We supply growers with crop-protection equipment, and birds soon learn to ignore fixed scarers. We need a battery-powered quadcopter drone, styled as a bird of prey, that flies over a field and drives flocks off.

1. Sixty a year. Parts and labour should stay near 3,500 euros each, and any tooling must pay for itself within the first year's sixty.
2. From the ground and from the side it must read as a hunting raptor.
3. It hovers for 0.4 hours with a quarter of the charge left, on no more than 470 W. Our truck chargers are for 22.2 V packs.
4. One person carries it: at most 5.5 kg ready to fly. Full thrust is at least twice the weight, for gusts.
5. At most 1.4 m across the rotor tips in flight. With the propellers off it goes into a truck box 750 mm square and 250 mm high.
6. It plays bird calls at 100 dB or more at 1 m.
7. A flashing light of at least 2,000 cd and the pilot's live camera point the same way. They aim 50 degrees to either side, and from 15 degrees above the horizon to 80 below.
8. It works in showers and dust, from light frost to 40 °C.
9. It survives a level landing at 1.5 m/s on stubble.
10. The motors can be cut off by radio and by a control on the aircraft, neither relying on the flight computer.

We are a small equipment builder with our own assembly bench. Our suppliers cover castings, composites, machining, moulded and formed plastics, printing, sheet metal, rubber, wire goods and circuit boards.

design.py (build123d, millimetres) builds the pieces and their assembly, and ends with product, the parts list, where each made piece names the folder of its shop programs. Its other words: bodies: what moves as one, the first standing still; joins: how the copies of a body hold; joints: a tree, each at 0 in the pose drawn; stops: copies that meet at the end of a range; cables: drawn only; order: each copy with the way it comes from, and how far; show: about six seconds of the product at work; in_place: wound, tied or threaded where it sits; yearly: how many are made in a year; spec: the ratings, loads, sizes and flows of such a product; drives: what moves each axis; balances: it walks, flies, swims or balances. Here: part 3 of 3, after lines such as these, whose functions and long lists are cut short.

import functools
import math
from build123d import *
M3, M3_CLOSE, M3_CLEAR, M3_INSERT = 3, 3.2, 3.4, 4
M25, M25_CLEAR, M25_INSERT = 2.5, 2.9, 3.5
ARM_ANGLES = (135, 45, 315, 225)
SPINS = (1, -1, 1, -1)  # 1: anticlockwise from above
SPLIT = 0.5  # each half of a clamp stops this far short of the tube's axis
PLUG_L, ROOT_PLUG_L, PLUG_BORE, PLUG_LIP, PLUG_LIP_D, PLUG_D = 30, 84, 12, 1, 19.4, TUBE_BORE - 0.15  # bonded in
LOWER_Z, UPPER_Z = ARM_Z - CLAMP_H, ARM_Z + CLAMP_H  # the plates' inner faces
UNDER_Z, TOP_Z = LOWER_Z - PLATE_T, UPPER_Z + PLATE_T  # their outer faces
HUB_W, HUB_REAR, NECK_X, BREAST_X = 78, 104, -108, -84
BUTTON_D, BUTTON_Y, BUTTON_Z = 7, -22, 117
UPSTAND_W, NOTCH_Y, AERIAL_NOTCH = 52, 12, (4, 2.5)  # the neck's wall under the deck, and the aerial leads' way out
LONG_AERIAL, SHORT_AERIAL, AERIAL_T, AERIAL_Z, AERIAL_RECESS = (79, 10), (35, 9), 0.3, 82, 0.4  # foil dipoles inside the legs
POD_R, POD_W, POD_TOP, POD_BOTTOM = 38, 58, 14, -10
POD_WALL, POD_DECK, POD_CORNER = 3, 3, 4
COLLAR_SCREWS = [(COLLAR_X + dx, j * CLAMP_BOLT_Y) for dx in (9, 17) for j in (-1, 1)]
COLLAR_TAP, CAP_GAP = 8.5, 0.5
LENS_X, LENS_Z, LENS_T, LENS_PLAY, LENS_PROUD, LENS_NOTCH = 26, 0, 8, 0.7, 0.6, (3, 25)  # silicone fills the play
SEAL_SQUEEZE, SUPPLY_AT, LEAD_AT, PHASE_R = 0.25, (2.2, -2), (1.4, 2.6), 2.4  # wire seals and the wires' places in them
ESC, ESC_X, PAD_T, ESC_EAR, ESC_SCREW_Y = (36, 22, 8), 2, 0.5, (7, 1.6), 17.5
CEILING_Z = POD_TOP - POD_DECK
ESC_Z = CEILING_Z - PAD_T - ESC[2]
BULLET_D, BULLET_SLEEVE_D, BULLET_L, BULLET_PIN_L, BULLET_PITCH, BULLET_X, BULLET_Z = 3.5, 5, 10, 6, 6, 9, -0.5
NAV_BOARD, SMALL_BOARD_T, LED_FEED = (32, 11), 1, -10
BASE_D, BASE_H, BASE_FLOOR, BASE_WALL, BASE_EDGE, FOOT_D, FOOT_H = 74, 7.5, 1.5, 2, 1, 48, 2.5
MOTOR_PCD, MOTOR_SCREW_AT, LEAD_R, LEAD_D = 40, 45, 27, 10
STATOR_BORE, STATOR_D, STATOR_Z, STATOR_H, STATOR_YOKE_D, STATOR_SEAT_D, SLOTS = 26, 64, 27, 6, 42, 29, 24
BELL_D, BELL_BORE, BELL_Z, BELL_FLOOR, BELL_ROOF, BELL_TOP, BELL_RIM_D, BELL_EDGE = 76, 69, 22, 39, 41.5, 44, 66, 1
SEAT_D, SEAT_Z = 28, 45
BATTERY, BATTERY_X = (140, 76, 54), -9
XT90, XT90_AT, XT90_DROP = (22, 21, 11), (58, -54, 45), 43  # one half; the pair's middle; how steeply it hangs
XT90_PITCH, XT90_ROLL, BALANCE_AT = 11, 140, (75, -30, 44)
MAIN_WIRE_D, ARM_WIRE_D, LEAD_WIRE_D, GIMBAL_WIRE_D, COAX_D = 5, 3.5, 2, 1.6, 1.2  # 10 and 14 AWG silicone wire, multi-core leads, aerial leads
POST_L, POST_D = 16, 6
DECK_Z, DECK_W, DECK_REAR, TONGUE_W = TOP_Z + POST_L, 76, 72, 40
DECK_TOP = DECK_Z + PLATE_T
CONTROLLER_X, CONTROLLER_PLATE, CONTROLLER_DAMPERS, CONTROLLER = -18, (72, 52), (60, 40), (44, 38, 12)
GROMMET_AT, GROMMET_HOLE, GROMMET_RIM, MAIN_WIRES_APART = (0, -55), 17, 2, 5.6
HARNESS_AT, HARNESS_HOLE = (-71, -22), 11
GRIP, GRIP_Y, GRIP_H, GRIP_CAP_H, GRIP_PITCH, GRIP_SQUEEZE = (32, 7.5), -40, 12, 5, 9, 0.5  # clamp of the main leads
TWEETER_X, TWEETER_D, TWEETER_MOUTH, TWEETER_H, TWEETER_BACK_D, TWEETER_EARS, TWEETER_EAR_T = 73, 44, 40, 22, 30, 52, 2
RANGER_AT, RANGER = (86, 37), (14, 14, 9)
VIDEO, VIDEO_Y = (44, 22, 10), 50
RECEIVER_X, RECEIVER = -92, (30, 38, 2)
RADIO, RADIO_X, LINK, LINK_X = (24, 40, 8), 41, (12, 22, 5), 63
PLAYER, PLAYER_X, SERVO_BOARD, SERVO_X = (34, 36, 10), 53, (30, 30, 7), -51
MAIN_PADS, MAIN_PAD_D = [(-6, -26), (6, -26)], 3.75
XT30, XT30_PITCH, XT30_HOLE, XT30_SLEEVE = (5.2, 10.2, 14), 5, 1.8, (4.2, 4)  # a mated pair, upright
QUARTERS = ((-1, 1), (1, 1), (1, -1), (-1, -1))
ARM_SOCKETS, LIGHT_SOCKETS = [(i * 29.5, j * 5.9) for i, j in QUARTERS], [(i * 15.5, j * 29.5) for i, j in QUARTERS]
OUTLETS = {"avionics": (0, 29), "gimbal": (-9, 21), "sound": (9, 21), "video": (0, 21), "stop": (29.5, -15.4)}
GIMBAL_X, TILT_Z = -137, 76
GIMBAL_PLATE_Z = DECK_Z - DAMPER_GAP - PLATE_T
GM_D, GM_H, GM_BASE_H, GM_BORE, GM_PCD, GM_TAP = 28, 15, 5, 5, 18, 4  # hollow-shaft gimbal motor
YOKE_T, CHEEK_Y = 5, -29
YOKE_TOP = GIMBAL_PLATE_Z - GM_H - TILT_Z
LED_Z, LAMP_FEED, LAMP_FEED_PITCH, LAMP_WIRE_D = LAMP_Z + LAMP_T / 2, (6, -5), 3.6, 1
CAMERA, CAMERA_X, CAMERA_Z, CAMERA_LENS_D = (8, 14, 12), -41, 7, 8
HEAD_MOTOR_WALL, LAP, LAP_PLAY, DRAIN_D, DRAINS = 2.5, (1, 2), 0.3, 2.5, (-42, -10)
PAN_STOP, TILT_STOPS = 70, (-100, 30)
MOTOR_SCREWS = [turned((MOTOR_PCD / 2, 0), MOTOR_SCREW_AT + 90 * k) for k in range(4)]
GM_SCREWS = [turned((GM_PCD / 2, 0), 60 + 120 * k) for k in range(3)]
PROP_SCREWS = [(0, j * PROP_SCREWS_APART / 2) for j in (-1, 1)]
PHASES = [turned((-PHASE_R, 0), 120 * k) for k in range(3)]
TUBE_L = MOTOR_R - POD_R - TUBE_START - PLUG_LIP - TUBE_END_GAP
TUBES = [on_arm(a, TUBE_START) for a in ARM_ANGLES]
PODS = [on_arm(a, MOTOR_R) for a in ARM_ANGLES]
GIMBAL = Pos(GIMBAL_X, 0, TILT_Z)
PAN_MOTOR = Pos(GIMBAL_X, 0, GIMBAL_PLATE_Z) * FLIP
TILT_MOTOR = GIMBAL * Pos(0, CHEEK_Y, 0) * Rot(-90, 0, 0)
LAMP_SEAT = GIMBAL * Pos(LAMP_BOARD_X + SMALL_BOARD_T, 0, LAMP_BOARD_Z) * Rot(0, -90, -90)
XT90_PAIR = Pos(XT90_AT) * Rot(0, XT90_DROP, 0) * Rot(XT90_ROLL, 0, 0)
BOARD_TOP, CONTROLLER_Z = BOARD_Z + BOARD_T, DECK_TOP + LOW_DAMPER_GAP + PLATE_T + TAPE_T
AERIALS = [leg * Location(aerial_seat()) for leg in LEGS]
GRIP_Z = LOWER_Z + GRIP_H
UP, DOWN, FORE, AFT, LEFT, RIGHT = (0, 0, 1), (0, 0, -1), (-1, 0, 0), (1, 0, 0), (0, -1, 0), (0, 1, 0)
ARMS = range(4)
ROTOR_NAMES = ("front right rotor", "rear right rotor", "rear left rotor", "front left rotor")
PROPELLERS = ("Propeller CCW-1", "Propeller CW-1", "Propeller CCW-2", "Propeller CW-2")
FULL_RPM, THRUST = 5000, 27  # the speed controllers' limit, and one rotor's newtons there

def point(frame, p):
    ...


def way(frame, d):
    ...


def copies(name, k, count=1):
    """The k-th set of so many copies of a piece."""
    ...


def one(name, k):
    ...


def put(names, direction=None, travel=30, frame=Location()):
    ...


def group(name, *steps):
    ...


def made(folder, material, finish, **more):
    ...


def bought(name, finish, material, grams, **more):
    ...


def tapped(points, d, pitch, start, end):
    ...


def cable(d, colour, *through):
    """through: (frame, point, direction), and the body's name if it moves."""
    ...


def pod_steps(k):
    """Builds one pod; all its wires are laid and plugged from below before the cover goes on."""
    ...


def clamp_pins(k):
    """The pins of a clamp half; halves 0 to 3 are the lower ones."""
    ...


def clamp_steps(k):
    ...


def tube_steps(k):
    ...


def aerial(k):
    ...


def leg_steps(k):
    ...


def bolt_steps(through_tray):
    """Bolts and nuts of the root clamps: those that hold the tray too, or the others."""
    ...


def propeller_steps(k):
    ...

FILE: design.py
def arm_joins(k):
    tube = one("Arm tube", k)
    return [*[[one(half, i), tube, "clamp"] for half, i in (("Root clamp", k), ("Root clamp", k + 4), ("Pod housing", k), ("Pod cap", k), ("Leg", k), ("Leg cap", k))],
            *[[one(name, k), tube, "glue"] for name in ("Root plug", "Tube plug")],
            *[[insert, one("Leg", k), "press"] for insert in copies("Leg insert", k, 4)],  # knurled and set in hot
            *[[pin, one("Root clamp", half), "press"] for half in (k, k + 4) for pin in clamp_pins(half)],
            *[[one(name, k), one("Pod housing", k), "press"] for name in ("Pod key", "Phase seal", "Arm seal")],
            *[[bullet, one("Speed controller", k), "press"] for bullet in copies("Phase plug", k, 3)],
            [one("Arm connector", k), "Power board-1", "solder"], [aerial(k), one("Leg", k), "glue"],
            # Every screw in a tapped hole gets thread locker, and the motor's foot is bedded on sealant; only the screws that spin are listed
            *[[screw, one("Bell", k), "glue"] for screw in copies("Prop screw", k, 2)],
            *[[one(a, k), one(b, k), "glue"] for a, b in (("Leg key", "Leg"), ("Sole", "Leg"), ("Breather", "Pod cover"), ("Nav lens", "Pod housing"),
                                                         ("Nav board", "Nav lens"), ("Thermal pad", "Pod housing"),
                                                         ("Thermal adhesive", "Nav board"), ("Thermal adhesive", "Pod housing"))]]


HUB = Location()
SOCKET_Z = BOARD_TOP + 6
PORT_Z, PORT_Y, PORT_PITCH = CONTROLLER_Z + CONTROLLER[2] / 2, CONTROLLER[1] / 2 - 1, 11
CONTROLLER_FRONT, CONTROLLER_REAR = CONTROLLER_X - CONTROLLER[0] / 2, CONTROLLER_X + CONTROLLER[0] / 2
BATTERY_REAR = BATTERY_X + BATTERY[0] / 2


def from_controller(port, side):
    """Out of a side socket of the flight controller, round its plate and down through the deck's window."""
    x = CONTROLLER_X + port * PORT_PITCH
    return [(HUB, (x, side * PORT_Y, PORT_Z), (0, side, 0)), (HUB, (x, side * 28, PORT_Z - 8), DOWN), (HUB, (x, side * 25.5, DECK_Z), DOWN)]


def through_tube(k, y, z):
    return [(TUBES[k], (-PLUG_LIP - 1, y, z), AFT), (PODS[k], (POD_WALL - POD_R, y, z), AFT)]


def over_mouth(k, y, reach, rise):
    """A point in front of a tube's mouth, from where a wire drops and turns into it."""
    return TUBES[k], (-PLUG_LIP - 1 - reach, y, rise), DOWN


def supply_wire(k, colour, pole):
    """The speed controller's own lead; its arch over the board is the slack for pulling the plug."""
    (x, y), (i, j), bend = ARM_SOCKETS[k], QUARTERS[k], 3 * ARM_WIRE_D
    side, start = pole * i * j, Vector(x, y + pole * j * XT30_PITCH / 2, BOARD_TOP + XT30[2] + XT30_SLEEVE[1])
    drop = over_mouth(k, side * SUPPLY_AT[0], bend, SUPPLY_AT[1] + bend)
    chord = Vector(point(*drop[:2])) - start
    return cable(ARM_WIRE_D, colour, (HUB, tuple(start), UP), (HUB, tuple(start + chord / 2 + Vector(0, 0, chord.length / 2)), tuple(chord)), drop,
                 *through_tube(k, side * SUPPLY_AT[0], SUPPLY_AT[1]), (PODS[k], (ESC_X - ESC[0] / 2, side * 8.5, ESC_Z + 2), AFT))


def arm_wires(k):
    """Supply, signal and light lead of one arm, and the three phases in its pod."""
    (i, j), pod, end = QUARTERS[k], PODS[k], ESC_X - ESC[0] / 2
    bend = 3 * LEAD_WIRE_D
    lead = lambda y: [over_mouth(k, y, bend, LEAD_AT[1] + bend), *through_tube(k, y, LEAD_AT[1])]
    over_hub = (HUB, (16, j * 29, TOP_Z + 5), (3, j, -1)) if i > 0 else (HUB, (-31, j * 30, TOP_Z + 2), DOWN)
    return [
        supply_wire(k, "red", 1), supply_wire(k, "black", -1),
        cable(LEAD_WIRE_D, "white", *from_controller(i, j), over_hub, *lead(LEAD_AT[0]), (pod, (end, 4.5, ESC_Z + 5.5), AFT)),
        cable(LEAD_WIRE_D, "yellow", (HUB, (*LIGHT_SOCKETS[k], SOCKET_Z), UP), (HUB, (i * 23, j * 32.5, UPPER_Z + 1), (i, 0, 0)), *lead(-LEAD_AT[0]),
              (pod, (end - 2, -ESC[1] / 2 - 2, 0.5), (3, -1, 0)), (pod, (ESC_X + 10, -ESC[1] / 2 - 2, 0), AFT), (pod, (LENS_X - SMALL_BOARD_T, LED_FEED, LENS_Z + 2), (3, 1, 1))),
        *[cable(ARM_WIRE_D, "black", (pod, (x - LEAD_R, y, STATOR_Z - 2.5), DOWN), (pod, (x - LEAD_R, y, CEILING_Z - 1), DOWN),
                (pod, (end, 2 * y, BULLET_Z + min(x, 0)), AFT), (pod, (BULLET_X - BULLET_L, BULLET_PITCH * round(y / PHASE_R), BULLET_Z), AFT))
          for x, y in PHASES]]


def main_wires():
    """From the battery round to the plug pair, and from there up through the grommet and the clamp to the power board."""
    wires, bend = [], 3 * MAIN_WIRE_D
    for colour, side, pad in (("red", -1, MAIN_PADS[0]), ("black", 1, MAIN_PADS[1])):
        pin, groove = side * XT90_PITCH / 2, lambda along: (HUB, (side * GRIP_PITCH / 2, GRIP_Y + along * (GRIP[1] / 2 - 1.5), GRIP_Z), RIGHT)
        wires.append(cable(MAIN_WIRE_D, colour, (HUB, (BATTERY_REAR, -7, 56 + 3 * side), AFT), (HUB, (97, -28 - 3 * side, 26 - side), (0, -2, -1)),
                           (XT90_PAIR, (XT90[0], pin, 0), FORE), (XT90_PAIR, (-XT90[0], pin, 0), FORE),
                           (HUB, (side * MAIN_WIRES_APART / 2, groove(-1)[1][1] - bend, GRIP_Z - bend), UP), groove(-1), groove(1),
                           (HUB, (*pad, BOARD_TOP), (side * 0.2, 1, -1.15))))
    return wires + [cable(3, "white", (HUB, (BATTERY_REAR, BALANCE_AT[1], 58), AFT), (HUB, BALANCE_AT, DOWN))]


# The gimbal's harness loops from its plate down the breast, under the lower plate and up through a grommet, so that water drips off it outside
HARNESS = [((GIMBAL_X, 0, GIMBAL_PLATE_Z + 1), UP), ((GIMBAL_X, -8, GIMBAL_PLATE_Z + 9), LEFT), ((GIMBAL_X + 2, -21, GIMBAL_PLATE_Z + 6), (1, -2, -1.5)),
           ((-124, -27, 128), (3, 0, -2)), ((-104, -24, 118), (3, 0.5, -3)), ((-88, HARNESS_AT[1], 97), (0.3, 0, -1)), ((-79, HARNESS_AT[1], 89), AFT),
           ((*HARNESS_AT, 97), UP), ((*HARNESS_AT, 103), UP), ((-79, HARNESS_AT[1], 128), UP)]


def in_harness(x, y):
    """The points of one strand of the harness, which starts so far from its middle."""
    offset, before, points = Vector(x, y, 0), Vector(UP), []
    for p, heading in HARNESS:
        now = Vector(heading).normalized()
        offset -= (before + now) * offset.dot(now) / (1 + before.dot(now))
        points.append((HUB, tuple(Vector(p) + offset), heading))
        before = now
    return points


def gimbal_wires():
    """From the head through the hollow tilt motor, up the yoke's groove and through the hollow pan motor."""
    to_driver = lambda y: (HUB, (SERVO_X - SERVO_BOARD[0] / 2, y, TOP_Z + 4), AFT)
    to_video = [(HUB, (-72, 0, TOP_Z + 10), RIGHT), (HUB, (-56, 41, TOP_Z + 10), (3, 1, 0)), (HUB, (-VIDEO[0] / 2, VIDEO_Y - 6, TOP_Z + 6), AFT)]
    under_yoke = YOKE_TOP - YOKE_T - 5

    def from_yoke(x, y):
        return [(GIMBAL, (x, -6 + y, under_yoke + y / 2), RIGHT, "yoke"), (GIMBAL, (x, y, YOKE_TOP - YOKE_T + 1), UP, "yoke"), *in_harness(x, y)]

    def from_head(x):
        return [(GIMBAL, (x, CHEEK_Y + GM_H + HEAD_MOTOR_WALL, 0), LEFT, "lamp head"), (GIMBAL, (x, CHEEK_Y + 3, 0), LEFT, "yoke"),
                (GIMBAL, (x, CHEEK_Y - 2, 5), UP, "yoke"), (GIMBAL, (x, CHEEK_Y - 2, 19), UP, "yoke"), (GIMBAL, (x, -18, under_yoke), RIGHT, "yoke"), *from_yoke(x, -0.9)]

    def from_tilt(x):
        """Tacked to the cheek with silicone, outside the sweep of the head's tail."""
        return [(GIMBAL, (3 * x, CHEEK_Y + 2.5, GM_D / 2), UP, "yoke"), (GIMBAL, (3 * x, CHEEK_Y + 1, under_yoke - 8), UP, "yoke"),
                (GIMBAL, (3 * x, CHEEK_Y + 9, under_yoke), RIGHT, "yoke"), *from_yoke(x, 0.9), to_driver(-8 + x)]

    def from_pan(side):
        return [(HUB, (GIMBAL_X + side, -GM_D / 2, GIMBAL_PLATE_Z - 3), LEFT), *in_harness(2.5 * side, 0)[3:], to_driver(-8 + 3 * side)]

    return [*[cable(GIMBAL_WIRE_D, "black", *lead(side)) for lead in (from_pan, from_tilt) for side in (-0.9, 0.9)],  # each motor's phases and its encoder
            cable(GIMBAL_WIRE_D, "black", (GIMBAL, (CAMERA_X + CAMERA[0] / 2, -2, CAMERA_Z), AFT, "lamp head"), (GIMBAL, (-20, -2, -2), AFT, "lamp head"),
                  *from_head(-0.9), *to_video),
            *[cable(LAMP_WIRE_D, "black", (LAMP_SEAT, (LAMP_FEED[0] + pole * LAMP_FEED_PITCH / 2, LAMP_FEED[1], 0), DOWN, "lamp head"),
                    (GIMBAL, (-12, -3 - pole, -5), (2, 0, 1), "lamp head"), *from_head(0.95 - pole * LAMP_WIRE_D / 2), to_driver(pole - 1)) for pole in (-1, 1)]]


def aerial_lead(k, *start):
    """From a radio down beside the root clamp, out through the shell's notch and on to the aerial in the leg."""
    arm, side, z = Rot(0, 0, ARM_ANGLES[k]), -math.prod(QUARTERS[k]), LOWER_Z + AERIAL_NOTCH[1] / 2
    return cable(COAX_D, "grey", *start, (arm, (88.5, side * 22, UPPER_Z), DOWN), (arm, (88.5, side * 22, LOWER_Z + 10), DOWN),
                 (arm, (93, side * (NOTCH_Y + 1), z), (1, -side * 0.6, 0)), (arm, (104.5, side * NOTCH_Y, z), AFT), (arm, (111, side * NOTCH_Y, LOWER_Z - 0.5), (1, 0, -1)),
                 (arm, (123, side * 5, 89), (1, -side * 0.6, -1)), (AERIALS[k], (3, 0, AERIAL_T + COAX_D / 4), AFT))


def aerial_leads():
    link = lambda x: (HUB, (LINK_X + x, -LINK[1] / 2, DECK_TOP + 3), LEFT)
    return [aerial_lead(0, (HUB, (-VIDEO[0] / 2, VIDEO_Y + 6, TOP_Z + 8), FORE), (HUB, (-62, 54, TOP_Z + 9), (-4, -1, 0))),
            aerial_lead(1, (HUB, (RADIO_X, RADIO[1] / 2, DECK_TOP + 4), RIGHT), (HUB, (66, 43, DECK_Z), (2, 1, -1))),
            aerial_lead(2, link(4), (HUB, (70, -38, DECK_TOP + 1), (1, -3, -1))),
            aerial_lead(3, link(-4), (HUB, (40, -42, DECK_TOP), (-3, -1, -1)), (HUB, (-62, -44, TOP_Z + 10), FORE))]

def avionics_wires():
    player, servo, lead_z = PLAYER_X - PLAYER[0] / 2, SERVO_X + SERVO_BOARD[0] / 2, TOP_Z + 4
    over_radio = lambda y: [(HUB, (CONTROLLER_REAR, y, PORT_Z), AFT), (HUB, (RADIO_X, y, DECK_TOP + 15), AFT)]
    button = lambda y: (HUB, (HUB_REAR - 19, BUTTON_Y + y, BUTTON_Z), AFT)
    stop = lambda pin: (HUB, (OUTLETS["stop"][0], OUTLETS["stop"][1] + pin, SOCKET_Z))
    from_relay = lambda y: [(HUB, (LINK_X + LINK[0] / 2, y, DECK_TOP + 3), AFT), (HUB, (DECK_REAR + 6, y - 5, DECK_Z - 4), DOWN)]
    return [cable(2.4, "red", *from_controller(0, 1), (HUB, (-8, 27, UPPER_Z), (1, 0, -2)), (HUB, (*OUTLETS["avionics"], SOCKET_Z), DOWN)),
            cable(2.4, "red", (HUB, (*OUTLETS["gimbal"], SOCKET_Z), UP), (HUB, (-20, 4, lead_z + 3), (-2, -1, 0.3)), (HUB, (servo, 0, lead_z + 1), FORE)),
            cable(2.4, "red", (HUB, (*OUTLETS["sound"], SOCKET_Z), UP), (HUB, (20, 4, lead_z + 3), (2, -1, 0.3)), (HUB, (player, 0, lead_z + 1), AFT)),
            cable(2.4, "red", (HUB, (*OUTLETS["video"], SOCKET_Z), UP), (HUB, (4, VIDEO_Y - VIDEO[1] / 2, lead_z), RIGHT)),
            cable(2, "white", *from_controller(0, -1), (HUB, (servo, -4, lead_z + 1), FORE)),
            cable(2, "white", *from_controller(0.3, -1), (HUB, (player, -4, lead_z + 3), AFT)),
            cable(2, "black", (HUB, (PLAYER_X + PLAYER[0] / 2, 0, lead_z), AFT), (HUB, (TWEETER_X + 6, 0, UPPER_Z - 3), DOWN), (HUB, (TWEETER_X + 6, 0, LOWER_Z + TWEETER_H), DOWN)),
            cable(2, "black", (HUB, (CONTROLLER_FRONT, 0, PORT_Z), FORE), (HUB, (RECEIVER_X + 10, 0, DECK_TOP + POST_L + 5), FORE)),
            cable(2, "black", (HUB, (CONTROLLER_REAR, -10, PORT_Z), AFT), (HUB, (RADIO_X - 5, -10, DECK_TOP + RADIO[2]), DOWN)),
            cable(2, "black", *over_radio(0), (HUB, (LINK_X, 0, DECK_TOP + LINK[2]), DOWN)),
            cable(2, "black", *over_radio(14), (HUB, (DECK_REAR + 12, 20, DECK_Z), DOWN), (HUB, (*RANGER_AT, LOWER_Z + RANGER[2]), DOWN)),
            # The stop loop: from the power board through the arming button and the control receiver's kill relay, and back;
            # the last lead has two more cores, which bring the receiver its own 5 V
            cable(2, "black", (*stop(-1), UP), (HUB, (40, -13, BUTTON_Z + 5), AFT), (HUB, (70, BUTTON_Y + 2, BUTTON_Z + 1), AFT), button(2)),
            cable(2, "black", *from_relay(-9), (HUB, (DECK_REAR + 5, BUTTON_Y - 2, UPPER_Z - 3), DOWN), button(-2)),
            cable(2, "black", *from_relay(-6), (HUB, (DECK_REAR + 6, -14, UPPER_Z + 2), DOWN), (HUB, (68, -15, BUTTON_Z + 8), FORE),
                  (HUB, (40, -11, BUTTON_Z + 8), FORE), (*stop(1), DOWN))]


ANODISED, NYLON = "black anodised", "#1d1e21 plastic"
AL6061 = "aluminium 6061-T6"
MOTOR = "brushless outrunner motor 6406, 380 rpm/V, 6S 600 W, balanced to G2.5, with varnished windings and preloaded, sealed stainless bearings"
GIMBAL_MOTOR = "hollow-shaft gimbal motor 2204 with encoder, 12 V 5 W"
FASTENERS = {"Shell insert": "INSERT M3x6", "Canopy insert": "INSERT M3x6", "Leg insert": "INSERT M3x6", "Head insert": "INSERT M2.5x4",
             "Shell screw": "ISO4762 M3x8", "Canopy screw": "ISO4762 M3x40", "Clamp bolt": "ISO4762 M3x40", "Saddle screw": "ISO4762 M3x25",
             "Collar screw": "ISO4762 M3x20", "Cover screw": "ISO7380 M2.5x8", "Motor screw": "ISO4762 M3x10", "Board screw": "ISO4762 M3x14",
             "Tweeter screw": "ISO4762 M3x10", "Pan screw": "ISO4762 M2.5x5", "Gimbal screw": "ISO7380 M2.5x6", "Head screw": "ISO4762 M2.5x25",
             "Controller screw": "ISO4762 M2.5x6", "Prop screw": "ISO7380 M3x14", "Post screw": "ISO7380 M3x8", "Deck screw": "ISO7380 M3x8",
             "Clamp nut": "ISO10511 M3", "Board nut": "ISO10511 M3", "Tweeter nut": "ISO10511 M3", "Saddle nut": "ISO10511 M3", "Stop nut": "ISO10511 M3",
             "Pan stop": "ISO7380 M3x14", "Clamp dowel": "ISO2338 3x6", "Root key": "ISO2338 3x10", "Pod key": "ISO2338 3x8", "Leg key": "ISO2338 4x16"}

product = {
    "name": "Raptor-headed bird-scaring quadcopter",
    "yearly": 60,
    "pieces": {
        "Canopy": made("canopy", "PA12", "#1d1e21 paint"),
        "Hub shell": made("hub_shell", "PA12", "#1d1e21 paint"),
        "Leg": made("leg", "PA12", NYLON),
        "Leg cap": made("leg_cap", "PA12", NYLON),
        "Yoke": made("yoke", "PA12", "#3c3e42 plastic"),
        "Head left": made("head_left", "PA12", NYLON),
        "Head right": made("head_right", "PA12", NYLON),
        "Lead saddle": made("lead_saddle", "PA12", NYLON),
        "Lead cap": made("lead_cap", "PA12", NYLON),
        "Cheek cover": made("cheek_cover", "ABS", "#3c3e42 plastic"),
        "Balance weight": made("balance_weight", "brass C360", "brass"),
        "Lower plate": made("lower_plate", AL6061, ANODISED),
        "Upper plate": made("upper_plate", AL6061, ANODISED),
        "Deck": made("deck", AL6061, ANODISED),
        "Controller plate": made("controller_plate", AL6061, ANODISED),
        "Gimbal plate": made("gimbal_plate", AL6061, ANODISED),
        "Prop plate": made("prop_plate", AL6061, ANODISED),
        "Battery tray": made("battery_tray", "aluminium 5052-H32", ANODISED),
        "Battery pad": made("battery_pad", "foam", "black foam"),
        "Stop pad": made("stop_pad", "foam", "black foam"),
        "Battery guard": made("battery_guard", "FR4", "black plastic"),
        "Sole": made("sole", "rubber EPDM", "black rubber"),
        "Pod gasket": made("pod_gasket", "silicone", "black rubber"),
        "Nav lens": made("nav_lens", "acrylic", "#dcf5c8 plastic"),
        "Lamp lens": made("lamp_lens", "acrylic", "#3cf08c plastic"),
        "Root clamp": made("root_clamp", AL6061, ANODISED),
        "Pod housing": made("pod_housing", AL6061, ANODISED, threads=tapped(COLLAR_SCREWS, M3, 0.5, SPLIT, SPLIT + COLLAR_TAP)),
        "Pod cap": made("pod_cap", AL6061, ANODISED),
        "Pod cover": made("pod_cover", AL6061, ANODISED),
        "Post": made("post", AL6061, "aluminium"),
        "Board spacer": made("board_spacer", AL6061, "aluminium"),
        "Tube plug": made("tube_plug", "phenolic laminate", "#6b4a2b plastic"),
        "Root plug": made("root_plug", "phenolic laminate", "#6b4a2b plastic"),
        "Power board": made("power_board", "FR4", "green plastic"),
        "Nav board": made("nav_board", "FR4", "white plastic"),
        "Lamp board": made("lamp_board", "FR4", "white plastic"),
        "Arm tube": bought(f"woven carbon fibre tube 20 x 18, 70 GPa, cut to {TUBE_L:g}, slotted and drilled in one holding", "#17181a plastic", "carbon fibre", 28),
        "Propeller CCW": bought("carbon propeller 19 x 6.2 inch, balanced, anticlockwise", "#17181a plastic", "carbon fibre", 30),
        "Propeller CW": bought("carbon propeller 19 x 6.2 inch, balanced, clockwise", "#17181a plastic", "carbon fibre", 30),
        "Motor base": bought(MOTOR, ANODISED, "aluminium", 58, threads=tapped(MOTOR_SCREWS, M3, 0.5, POD_TOP, POD_TOP + BASE_H)),
        "Stator": bought(MOTOR, "copper", "copper", 80),
        "Bell": bought(MOTOR, ANODISED, "aluminium", 87, threads=tapped(PROP_SCREWS, M3, 0.5, SEAT_Z, BELL_FLOOR)),
        "Speed controller": bought("potted brushless speed controller 6S 40 A, with leads and 3.5 mm sockets", "#23324a plastic", "FR4", 26),
        "Phase plug": bought("3.5 mm bullet plug with sleeve, 40 A", "black plastic", "brass", 0.7),
        "Arm connector": bought("XT30U plug and board socket, 20 A, 40 A peak", "#f2b31c plastic", "PA6", 2),
        "Thermal pad": bought("self-adhesive thermal pad 36 x 22 x 0.5", "grey rubber", "thermal pad", 1),
        "Thermal adhesive": bought("thermally conductive neutral-cure silicone adhesive, 1.5 W/mK", "grey rubber", "silicone", 1),
        "Leg screw": bought("ISO 7380-2 flanged button head screw M3 x 12", "stainless steel", "stainless steel", 0.9,
                            threads=[{"male": True, "d": M3, "pitch": 0.5, "from": [0, 0, 0], "to": [0, 0, -12]}]),
        "Battery": bought("semi-solid lithium polymer battery 6S 22.2 V 12 Ah with 80 A fuse, protection board and thermistor", "#77736b plastic", "lithium polymer", 1260),
        "Strap": bought("hook-and-loop battery strap 20 x 330", "black fabric", "fabric", 7, flexible=True),
        "Power connector": bought("XT90-S anti-spark plug and socket, 90 A", "#f2b31c plastic", "PA6", 15),
        "Balance plug": bought("JST XH balance plug, 7 pins", "white plastic", "PA6", 1),
        "Grommet": bought("rubber grommet 17 x 13 x 2", "black rubber", "rubber", 1),
        "Harness grommet": bought("rubber grommet 11 x 7 x 2", "black rubber", "rubber", 0.5),
        "Phase seal": bought("three-hole flanged sealing insert for a 10 mm bore", "black rubber", "silicone", 0.3),
        "Arm seal": bought("slit four-hole sealing insert for a 12 mm bore", "black rubber", "silicone", 0.3),
        "Sealing washer": {"bought": "NYLON M2.5", "finish": "black plastic"},
        "Breather": bought("water-repellent sintered vent plug 3 x 11", "#2a2b2e paint", "sintered stainless steel", 0.4),
        "Cable bush": bought("nylon cable bush for a 7 mm hole", "black plastic", "PA6", 0.1),
        "Damper": bought("silicone damper ball 12 x 13", "black rubber", "silicone", 1),
        "Controller damper": bought("silicone damper ball 12 x 8", "black rubber", "silicone", 0.7),
        "Controller tape": bought("double-sided foam tape pad 44 x 38 x 1", "grey foam", "foam", 0.5),
        "Tweeter": bought("weatherproof piezo horn tweeter 44 mm, 92 dB at 2.83 V, 30 V", "black plastic", "ABS", 22),
        "Call player": bought("sound player with piezo amplifier and step-up converter, 12 V 6 W, 28 V out", "#1f4d2e plastic", "FR4", 20),
        "Video transmitter": bought("digital video transmitter with recorder, 5.8 GHz, 12 V 5 W", ANODISED, "aluminium", 22),
        "Telemetry aerial": bought("self-adhesive foil dipole antenna 868 MHz, 79 x 10, with U.FL lead", "black plastic", "polyimide", 1.5),
        "Link aerial": bought("self-adhesive foil dipole antenna 2.4 and 5.8 GHz, 35 x 9, with U.FL lead", "black plastic", "polyimide", 1),
        "Collimator": bought("LED collimator 10 mm, 16 degrees", "clear", "PC", 0.4),
        "Rangefinder": bought("lidar rangefinder 5 V 0.3 W", "black plastic", "ABS", 4),
        "Arming button": bought("sealed latching push button 7 mm, 30 V 0.5 A", "black plastic", "PA6", 3,
                                threads=[{"male": True, "d": BUTTON_D, "pitch": 0.75, "from": [0, 0, 3], "to": [0, 0, -4]}]),
        "Button nut": bought("panel nut M7 x 0.75", "black paint", "brass", 0.7, threads=tapped([(0, 0)], BUTTON_D, 0.75, 0, 1.8)),
        "Flight controller": bought("flight controller with gyroscopes, accelerometers and barometer, 5 V 2.5 W", "#e0701c plastic", "ABS", 32),
        "Satellite receiver": bought("satellite receiver with compass 5 V 0.3 W", "#c9b79c plastic", "FR4", 16),
        "Telemetry radio": bought("telemetry radio 868 MHz 5 V 0.5 W", "#30343a plastic", "ABS", 14),
        "Control receiver": bought("diversity control receiver 2.4 GHz with kill relay, 5 V 0.3 W", "#30343a plastic", "FR4", 4),
        "Gimbal controller": bought("two-axis gimbal controller with lamp switch, 12 V 1.5 A", "#1f4d2e plastic", "FR4", 8),
        "Gimbal stator": bought(GIMBAL_MOTOR, ANODISED, "aluminium", 15, threads=tapped(GM_SCREWS, M25, 0.45, 0, GM_TAP)),
        "Gimbal rotor": bought(GIMBAL_MOTOR, ANODISED, "aluminium", 13, threads=tapped(GM_SCREWS, M25, 0.45, GM_H, GM_H - GM_TAP)),
        "Camera": bought("camera module with sealed lens and micro-coax lead, 5 V 0.5 W", "black plastic", "ABS", 4),
        **{name: {"bought": size, "finish": "brass" if "insert" in name else "stainless steel"} for name, size in FASTENERS.items()},
    },
    "bodies": {
        "frame": ["Lower plate-1"],
        **{name: [one("Bell", k), one("Prop plate", k), *copies("Prop screw", k, 2), PROPELLERS[k]] for k, name in enumerate(ROTOR_NAMES)},
        "yoke": ["Yoke-1", "Cheek cover-1", "Gimbal rotor-1", "Gimbal stator-2", *copies("Gimbal screw", 0, 6)],
        "lamp head": ["Head left-1", "Head right-1", "Gimbal rotor-2", *copies("Gimbal screw", 2, 3), *copies("Head insert", 0, 2), *copies("Head screw", 0, 2),
                      "Lamp lens-1", "Lamp board-1", *copies("Collimator", 0, 3), "Camera-1", "Balance weight-1"],
    },
    "joins": [
        *[join for k in ARMS for join in arm_joins(k)],
        # Inserts are knurled and set in hot
        *[[insert, "Hub shell-1", "press"] for insert in copies("Shell insert", 0, 2)],
        *[[insert, "Canopy-1", "press"] for insert in copies("Canopy insert", 0, 4)],
        ["Head insert-1", "Head right-1", "press"], ["Head insert-2", "Head left-1", "press"],
        *[[damper, plate, "snap"] for name, hung in (("Controller damper", "Controller plate-1"), ("Damper", "Gimbal plate-1"))
          for damper in copies(name, 0, 4) for plate in ("Deck-1", hung)],
        ["Grommet-1", "Lower plate-1", "snap"], ["Harness grommet-1", "Lower plate-1", "snap"],
        ["Cable bush-1", "Gimbal plate-1", "glue"],
        *[[strap, "Battery-1", "tie"] for strap in copies("Strap", 0, 2)],  # closed by hook and loop, and opened for each change
        ["Video transmitter-1", "Upper plate-1", "glue"],  # thin thermally conductive transfer tape over its whole base: the plate is its heat sink
        # Double-sided tape, which is cut through for a change
        *[[f"{a}-1", f"{b}-1", "glue"] for a, b in (("Flight controller", "Controller tape"), ("Controller tape", "Controller plate"), ("Telemetry radio", "Deck"),
                                                    ("Control receiver", "Deck"), ("Cheek cover", "Yoke"),
                                                    ("Call player", "Upper plate"), ("Gimbal controller", "Upper plate"), ("Rangefinder", "Lower plate"),
                                                    ("Battery pad", "Battery tray"), ("Stop pad", "Battery tray"),
                                                    ("Battery guard", "Battery"))],
        # Lens and camera barrel are bedded in silicone all round
        *[[part, half, "glue"] for part in ("Lamp lens-1", "Camera-1") for half in ("Head left-1", "Head right-1")],
        ["Lamp board-1", "Head left-1", "glue"], *[[optic, "Lamp board-1", "glue"] for optic in copies("Collimator", 0, 3)],
    ],
    "joints": [
        *[{"name": name, "type": "hinge", "on": "frame", "moves": name, "at": point(pod, (0, 0, STATOR_Z)), "axis": way(pod, UP)} for name, pod in zip(ROTOR_NAMES, PODS)],
        {"name": "pan", "type": "hinge", "on": "frame", "moves": "yoke", "at": point(PAN_MOTOR, (0, 0, GM_BASE_H)), "axis": UP, "range": [-PAN_STOP, PAN_STOP]},
        {"name": "tilt", "type": "hinge", "on": "yoke", "moves": "lamp head", "at": point(TILT_MOTOR, (0, 0, GM_BASE_H)), "axis": RIGHT, "range": list(TILT_STOPS)},
    ],
    "stops": [*[{"joint": "pan", "at": side * PAN_STOP, "between": ["Yoke-1", "Pan stop-1"]} for side in (-1, 1)],
              *[{"joint": "tilt", "at": angle, "between": ["Head right-1", "Yoke-1"]} for angle in TILT_STOPS]],
    # 380 rpm/V gives 0.025 N m an ampere: 16 A for good, 24 A at the peak. The propeller asks 0.25 N m in hover (3,400 rpm, 12 N)
    # and 0.54 N m at the limit (22 A), where the four lift 2.2 times the weight. The controller keeps pan and tilt 10 degrees short of their stops.
    "drives": [
        *[{"joint": name, "by": [one("Stator", k), one("Bell", k)], "rated": 0.4, "peak": 0.6, "speed": FULL_RPM * 6} for k, name in enumerate(ROTOR_NAMES)],
        *[{"joint": name, "by": [one("Gimbal stator", k), one("Gimbal rotor", k)], "rated": 0.03, "peak": 0.06, "speed": 120} for k, name in enumerate(("pan", "tilt"))],
    ],
    "balances": True,
    # 22.2 V: battery with its fuse, XT90-S pair (the main switch), 10 AWG to the power board; 21 A in hover, 66 A at full thrust.
    #   From there through a MOSFET switch and an XT30 plug for each arm (5 A in hover, 18 A at the peak), 14 AWG in the tube
    #   to a 40 A speed controller, and three plugged phases to its motor; no brakes, no encoders.
    # 5 V, 2 A, fused regulator on the power board: flight controller, which feeds satellite receiver, radio
    #   and rangefinder, and sends each speed controller its signal.
    # 5 V, 0.5 A, a second fused regulator on the power board: control receiver alone, through the stop loop's lead;
    #   the receiver's lead to the flight controller carries only signal and ground.
    # 12 V, 3 A, fused regulator on the power board, 2.4 A at the peak: four navigation lights; call player (28 V to the tweeter, 112 dB at 1 m);
    #   gimbal controller (pan and tilt motors with their encoders, and it switches the strobe: 0.7 A, 400 lm and 3,000 cd in a flash);
    # video transmitter (it gives the camera 5 V, and sends it to the pilot).
    # Aerials: a foil dipole in each nylon leg, below all metal: video front right, telemetry rear right, control in both left legs.
    # Stop: the arming button and the control receiver's kill relay lie in series in the gate circuit of the four MOSFET switches.
    "cables": [*main_wires(), *[wire for k in ARMS for wire in arm_wires(k)], *avionics_wires(), *aerial_leads(), *gimbal_wires()],
    "order": [
        put("Lower plate-1"), put(["Grommet-1", "Harness grommet-1"], UP, 10),
        group("board", put("Power board-1"), put(copies("Arm connector", 0, 4), UP, 10)),
        put(copies("Board screw", 0, 4), DOWN, 20), put(copies("Board spacer", 0, 4), UP, 20), put("@board", UP, 20), put(copies("Board nut", 0, 4), UP, 15),
        put(copies("Saddle screw", 0, 2), DOWN, 30), put("Lead saddle-1", UP, 30), put("Lead cap-1", UP, 20), put(copies("Saddle nut", 0, 2), UP, 15),
        put("Tweeter-1", UP, 20), put(copies("Tweeter screw", 0, 2), DOWN, 15), put(copies("Tweeter nut", 0, 2), UP, 20), put("Rangefinder-1", UP, 20),
        *[step for k in ARMS for step in clamp_steps(k)],
        group("shell", put("Hub shell-1"), put(copies("Shell insert", 0, 2), DOWN, 10), put("Arming button-1", FORE, 20), put("Button nut-1", AFT, 15)),
        put("@shell", UP, 40), put(copies("Shell screw", 0, 2), DOWN, 15),
        *[step for k in ARMS for step in tube_steps(k)],
        *[step for k in ARMS for step in clamp_steps(k + 4)],
        group("upper plate", put("Upper plate-1"), put(copies("Post", 0, 4), UP, 10), put(copies("Post screw", 0, 4), DOWN, 15),
              put(["Call player-1", "Gimbal controller-1", "Video transmitter-1"], UP, 20)),
        put("@upper plate", UP, 20),
        *bolt_steps(through_tray=False),
        group("tray", put("Battery tray-1"), put("Battery pad-1", DOWN, 60), put("Stop pad-1", DOWN, 60)),
        put("@tray", DOWN, 30), *bolt_steps(through_tray=True),
        *[step for k in ARMS for step in leg_steps(k) + pod_steps(k)],
        group("lamp", put("Lamp board-1"), put(copies("Collimator", 0, 3), FORE, 10)),
        group("right half", put("Head right-1"), put("Head insert-1", LEFT, 10), put("Balance weight-1", LEFT, 25)),
        group("tilt unit", put(["Gimbal stator-2", "Gimbal rotor-2"]), put("Head left-1", RIGHT, 20), put(copies("Gimbal screw", 2, 3), RIGHT, 25),
              put("Head insert-2", RIGHT, 10), put("Camera-1", RIGHT, 20), put("@lamp", RIGHT, 40), put("@right half", RIGHT, 25),
              put("Head screw-1", LEFT, 30), put("Head screw-2", RIGHT, 30), put("Lamp lens-1", FORE, 45)),
        group("gimbal", put("Gimbal plate-1"), put("Pan stop-1", UP, 15), put("Stop nut-1", DOWN, 15), put(["Gimbal stator-1", "Gimbal rotor-1"], DOWN, 20),
              put("Cable bush-1", UP, 10), put(copies("Pan screw", 0, 3), UP, 10), put("Yoke-1", DOWN, 10), put(copies("Gimbal screw", 0, 3), DOWN, 15),
              put("@tilt unit", RIGHT, 60), put(copies("Gimbal screw", 1, 3), LEFT, 15), put("Cheek cover-1", LEFT, 10)),
        group("deck", put("Deck-1"), put(["Post-5", "Post-6"], UP, 10), put(["Post screw-5", "Post screw-6"], DOWN, 15), put("Satellite receiver-1", UP, 10),
              put(["Deck screw-5", "Deck screw-6"], UP, 15), put(["Telemetry radio-1", "Control receiver-1"], UP, 15),
              put(copies("Controller damper", 0, 4), UP, 10), put("Controller plate-1", UP, 10), put("Controller tape-1", UP, 10), put("Flight controller-1", UP, 10),
              put(copies("Damper", 0, 4), DOWN, 10), put("@gimbal", DOWN, 15)),
        {"put": ["@deck"], "path": [[0, 0, 10], [-15, 0, 0], [0, 0, 90]]}, put(copies("Deck screw", 0, 4), UP, 30),
        group("canopy", put("Canopy-1"), put(copies("Canopy insert", 0, 4), DOWN, 10)),
        put("@canopy", UP, 60), put(copies("Canopy screw", 0, 4), DOWN, 45),
        group("battery", put("Battery-1"), put("Battery guard-1", DOWN, 10)),
        put("@battery", DOWN, 60), {"put": copies("Strap", 0, 2), "in_place": "threaded"},
        put("Balance plug-1", AFT, 30), put("Power connector-1", LEFT, 30),
        *[step for k in ARMS for step in propeller_steps(k)],
    ],
    "show": [{"move": {**{name: spin * turns * 360 for name, spin in zip(ROTOR_NAMES, SPINS)}, "pan": pan, "tilt": tilt}, "seconds": 1.5, "steady": True, "light": True}
             for turns, pan, tilt in ((2, 0, 10), (6, 50, -35), (10, -50, -70), (14, 0, 0))],
    "spec": {
        "grams": 4900,
        "volts": 22.2,
        "watts": 470,  # in hover
        "run_hours": 0.4,  # with a quarter of the charge left
        "loads": [{"on": one("Bell", k), "newtons": THRUST, "way": way(PODS[k], UP)} for k in ARMS],
    },
}
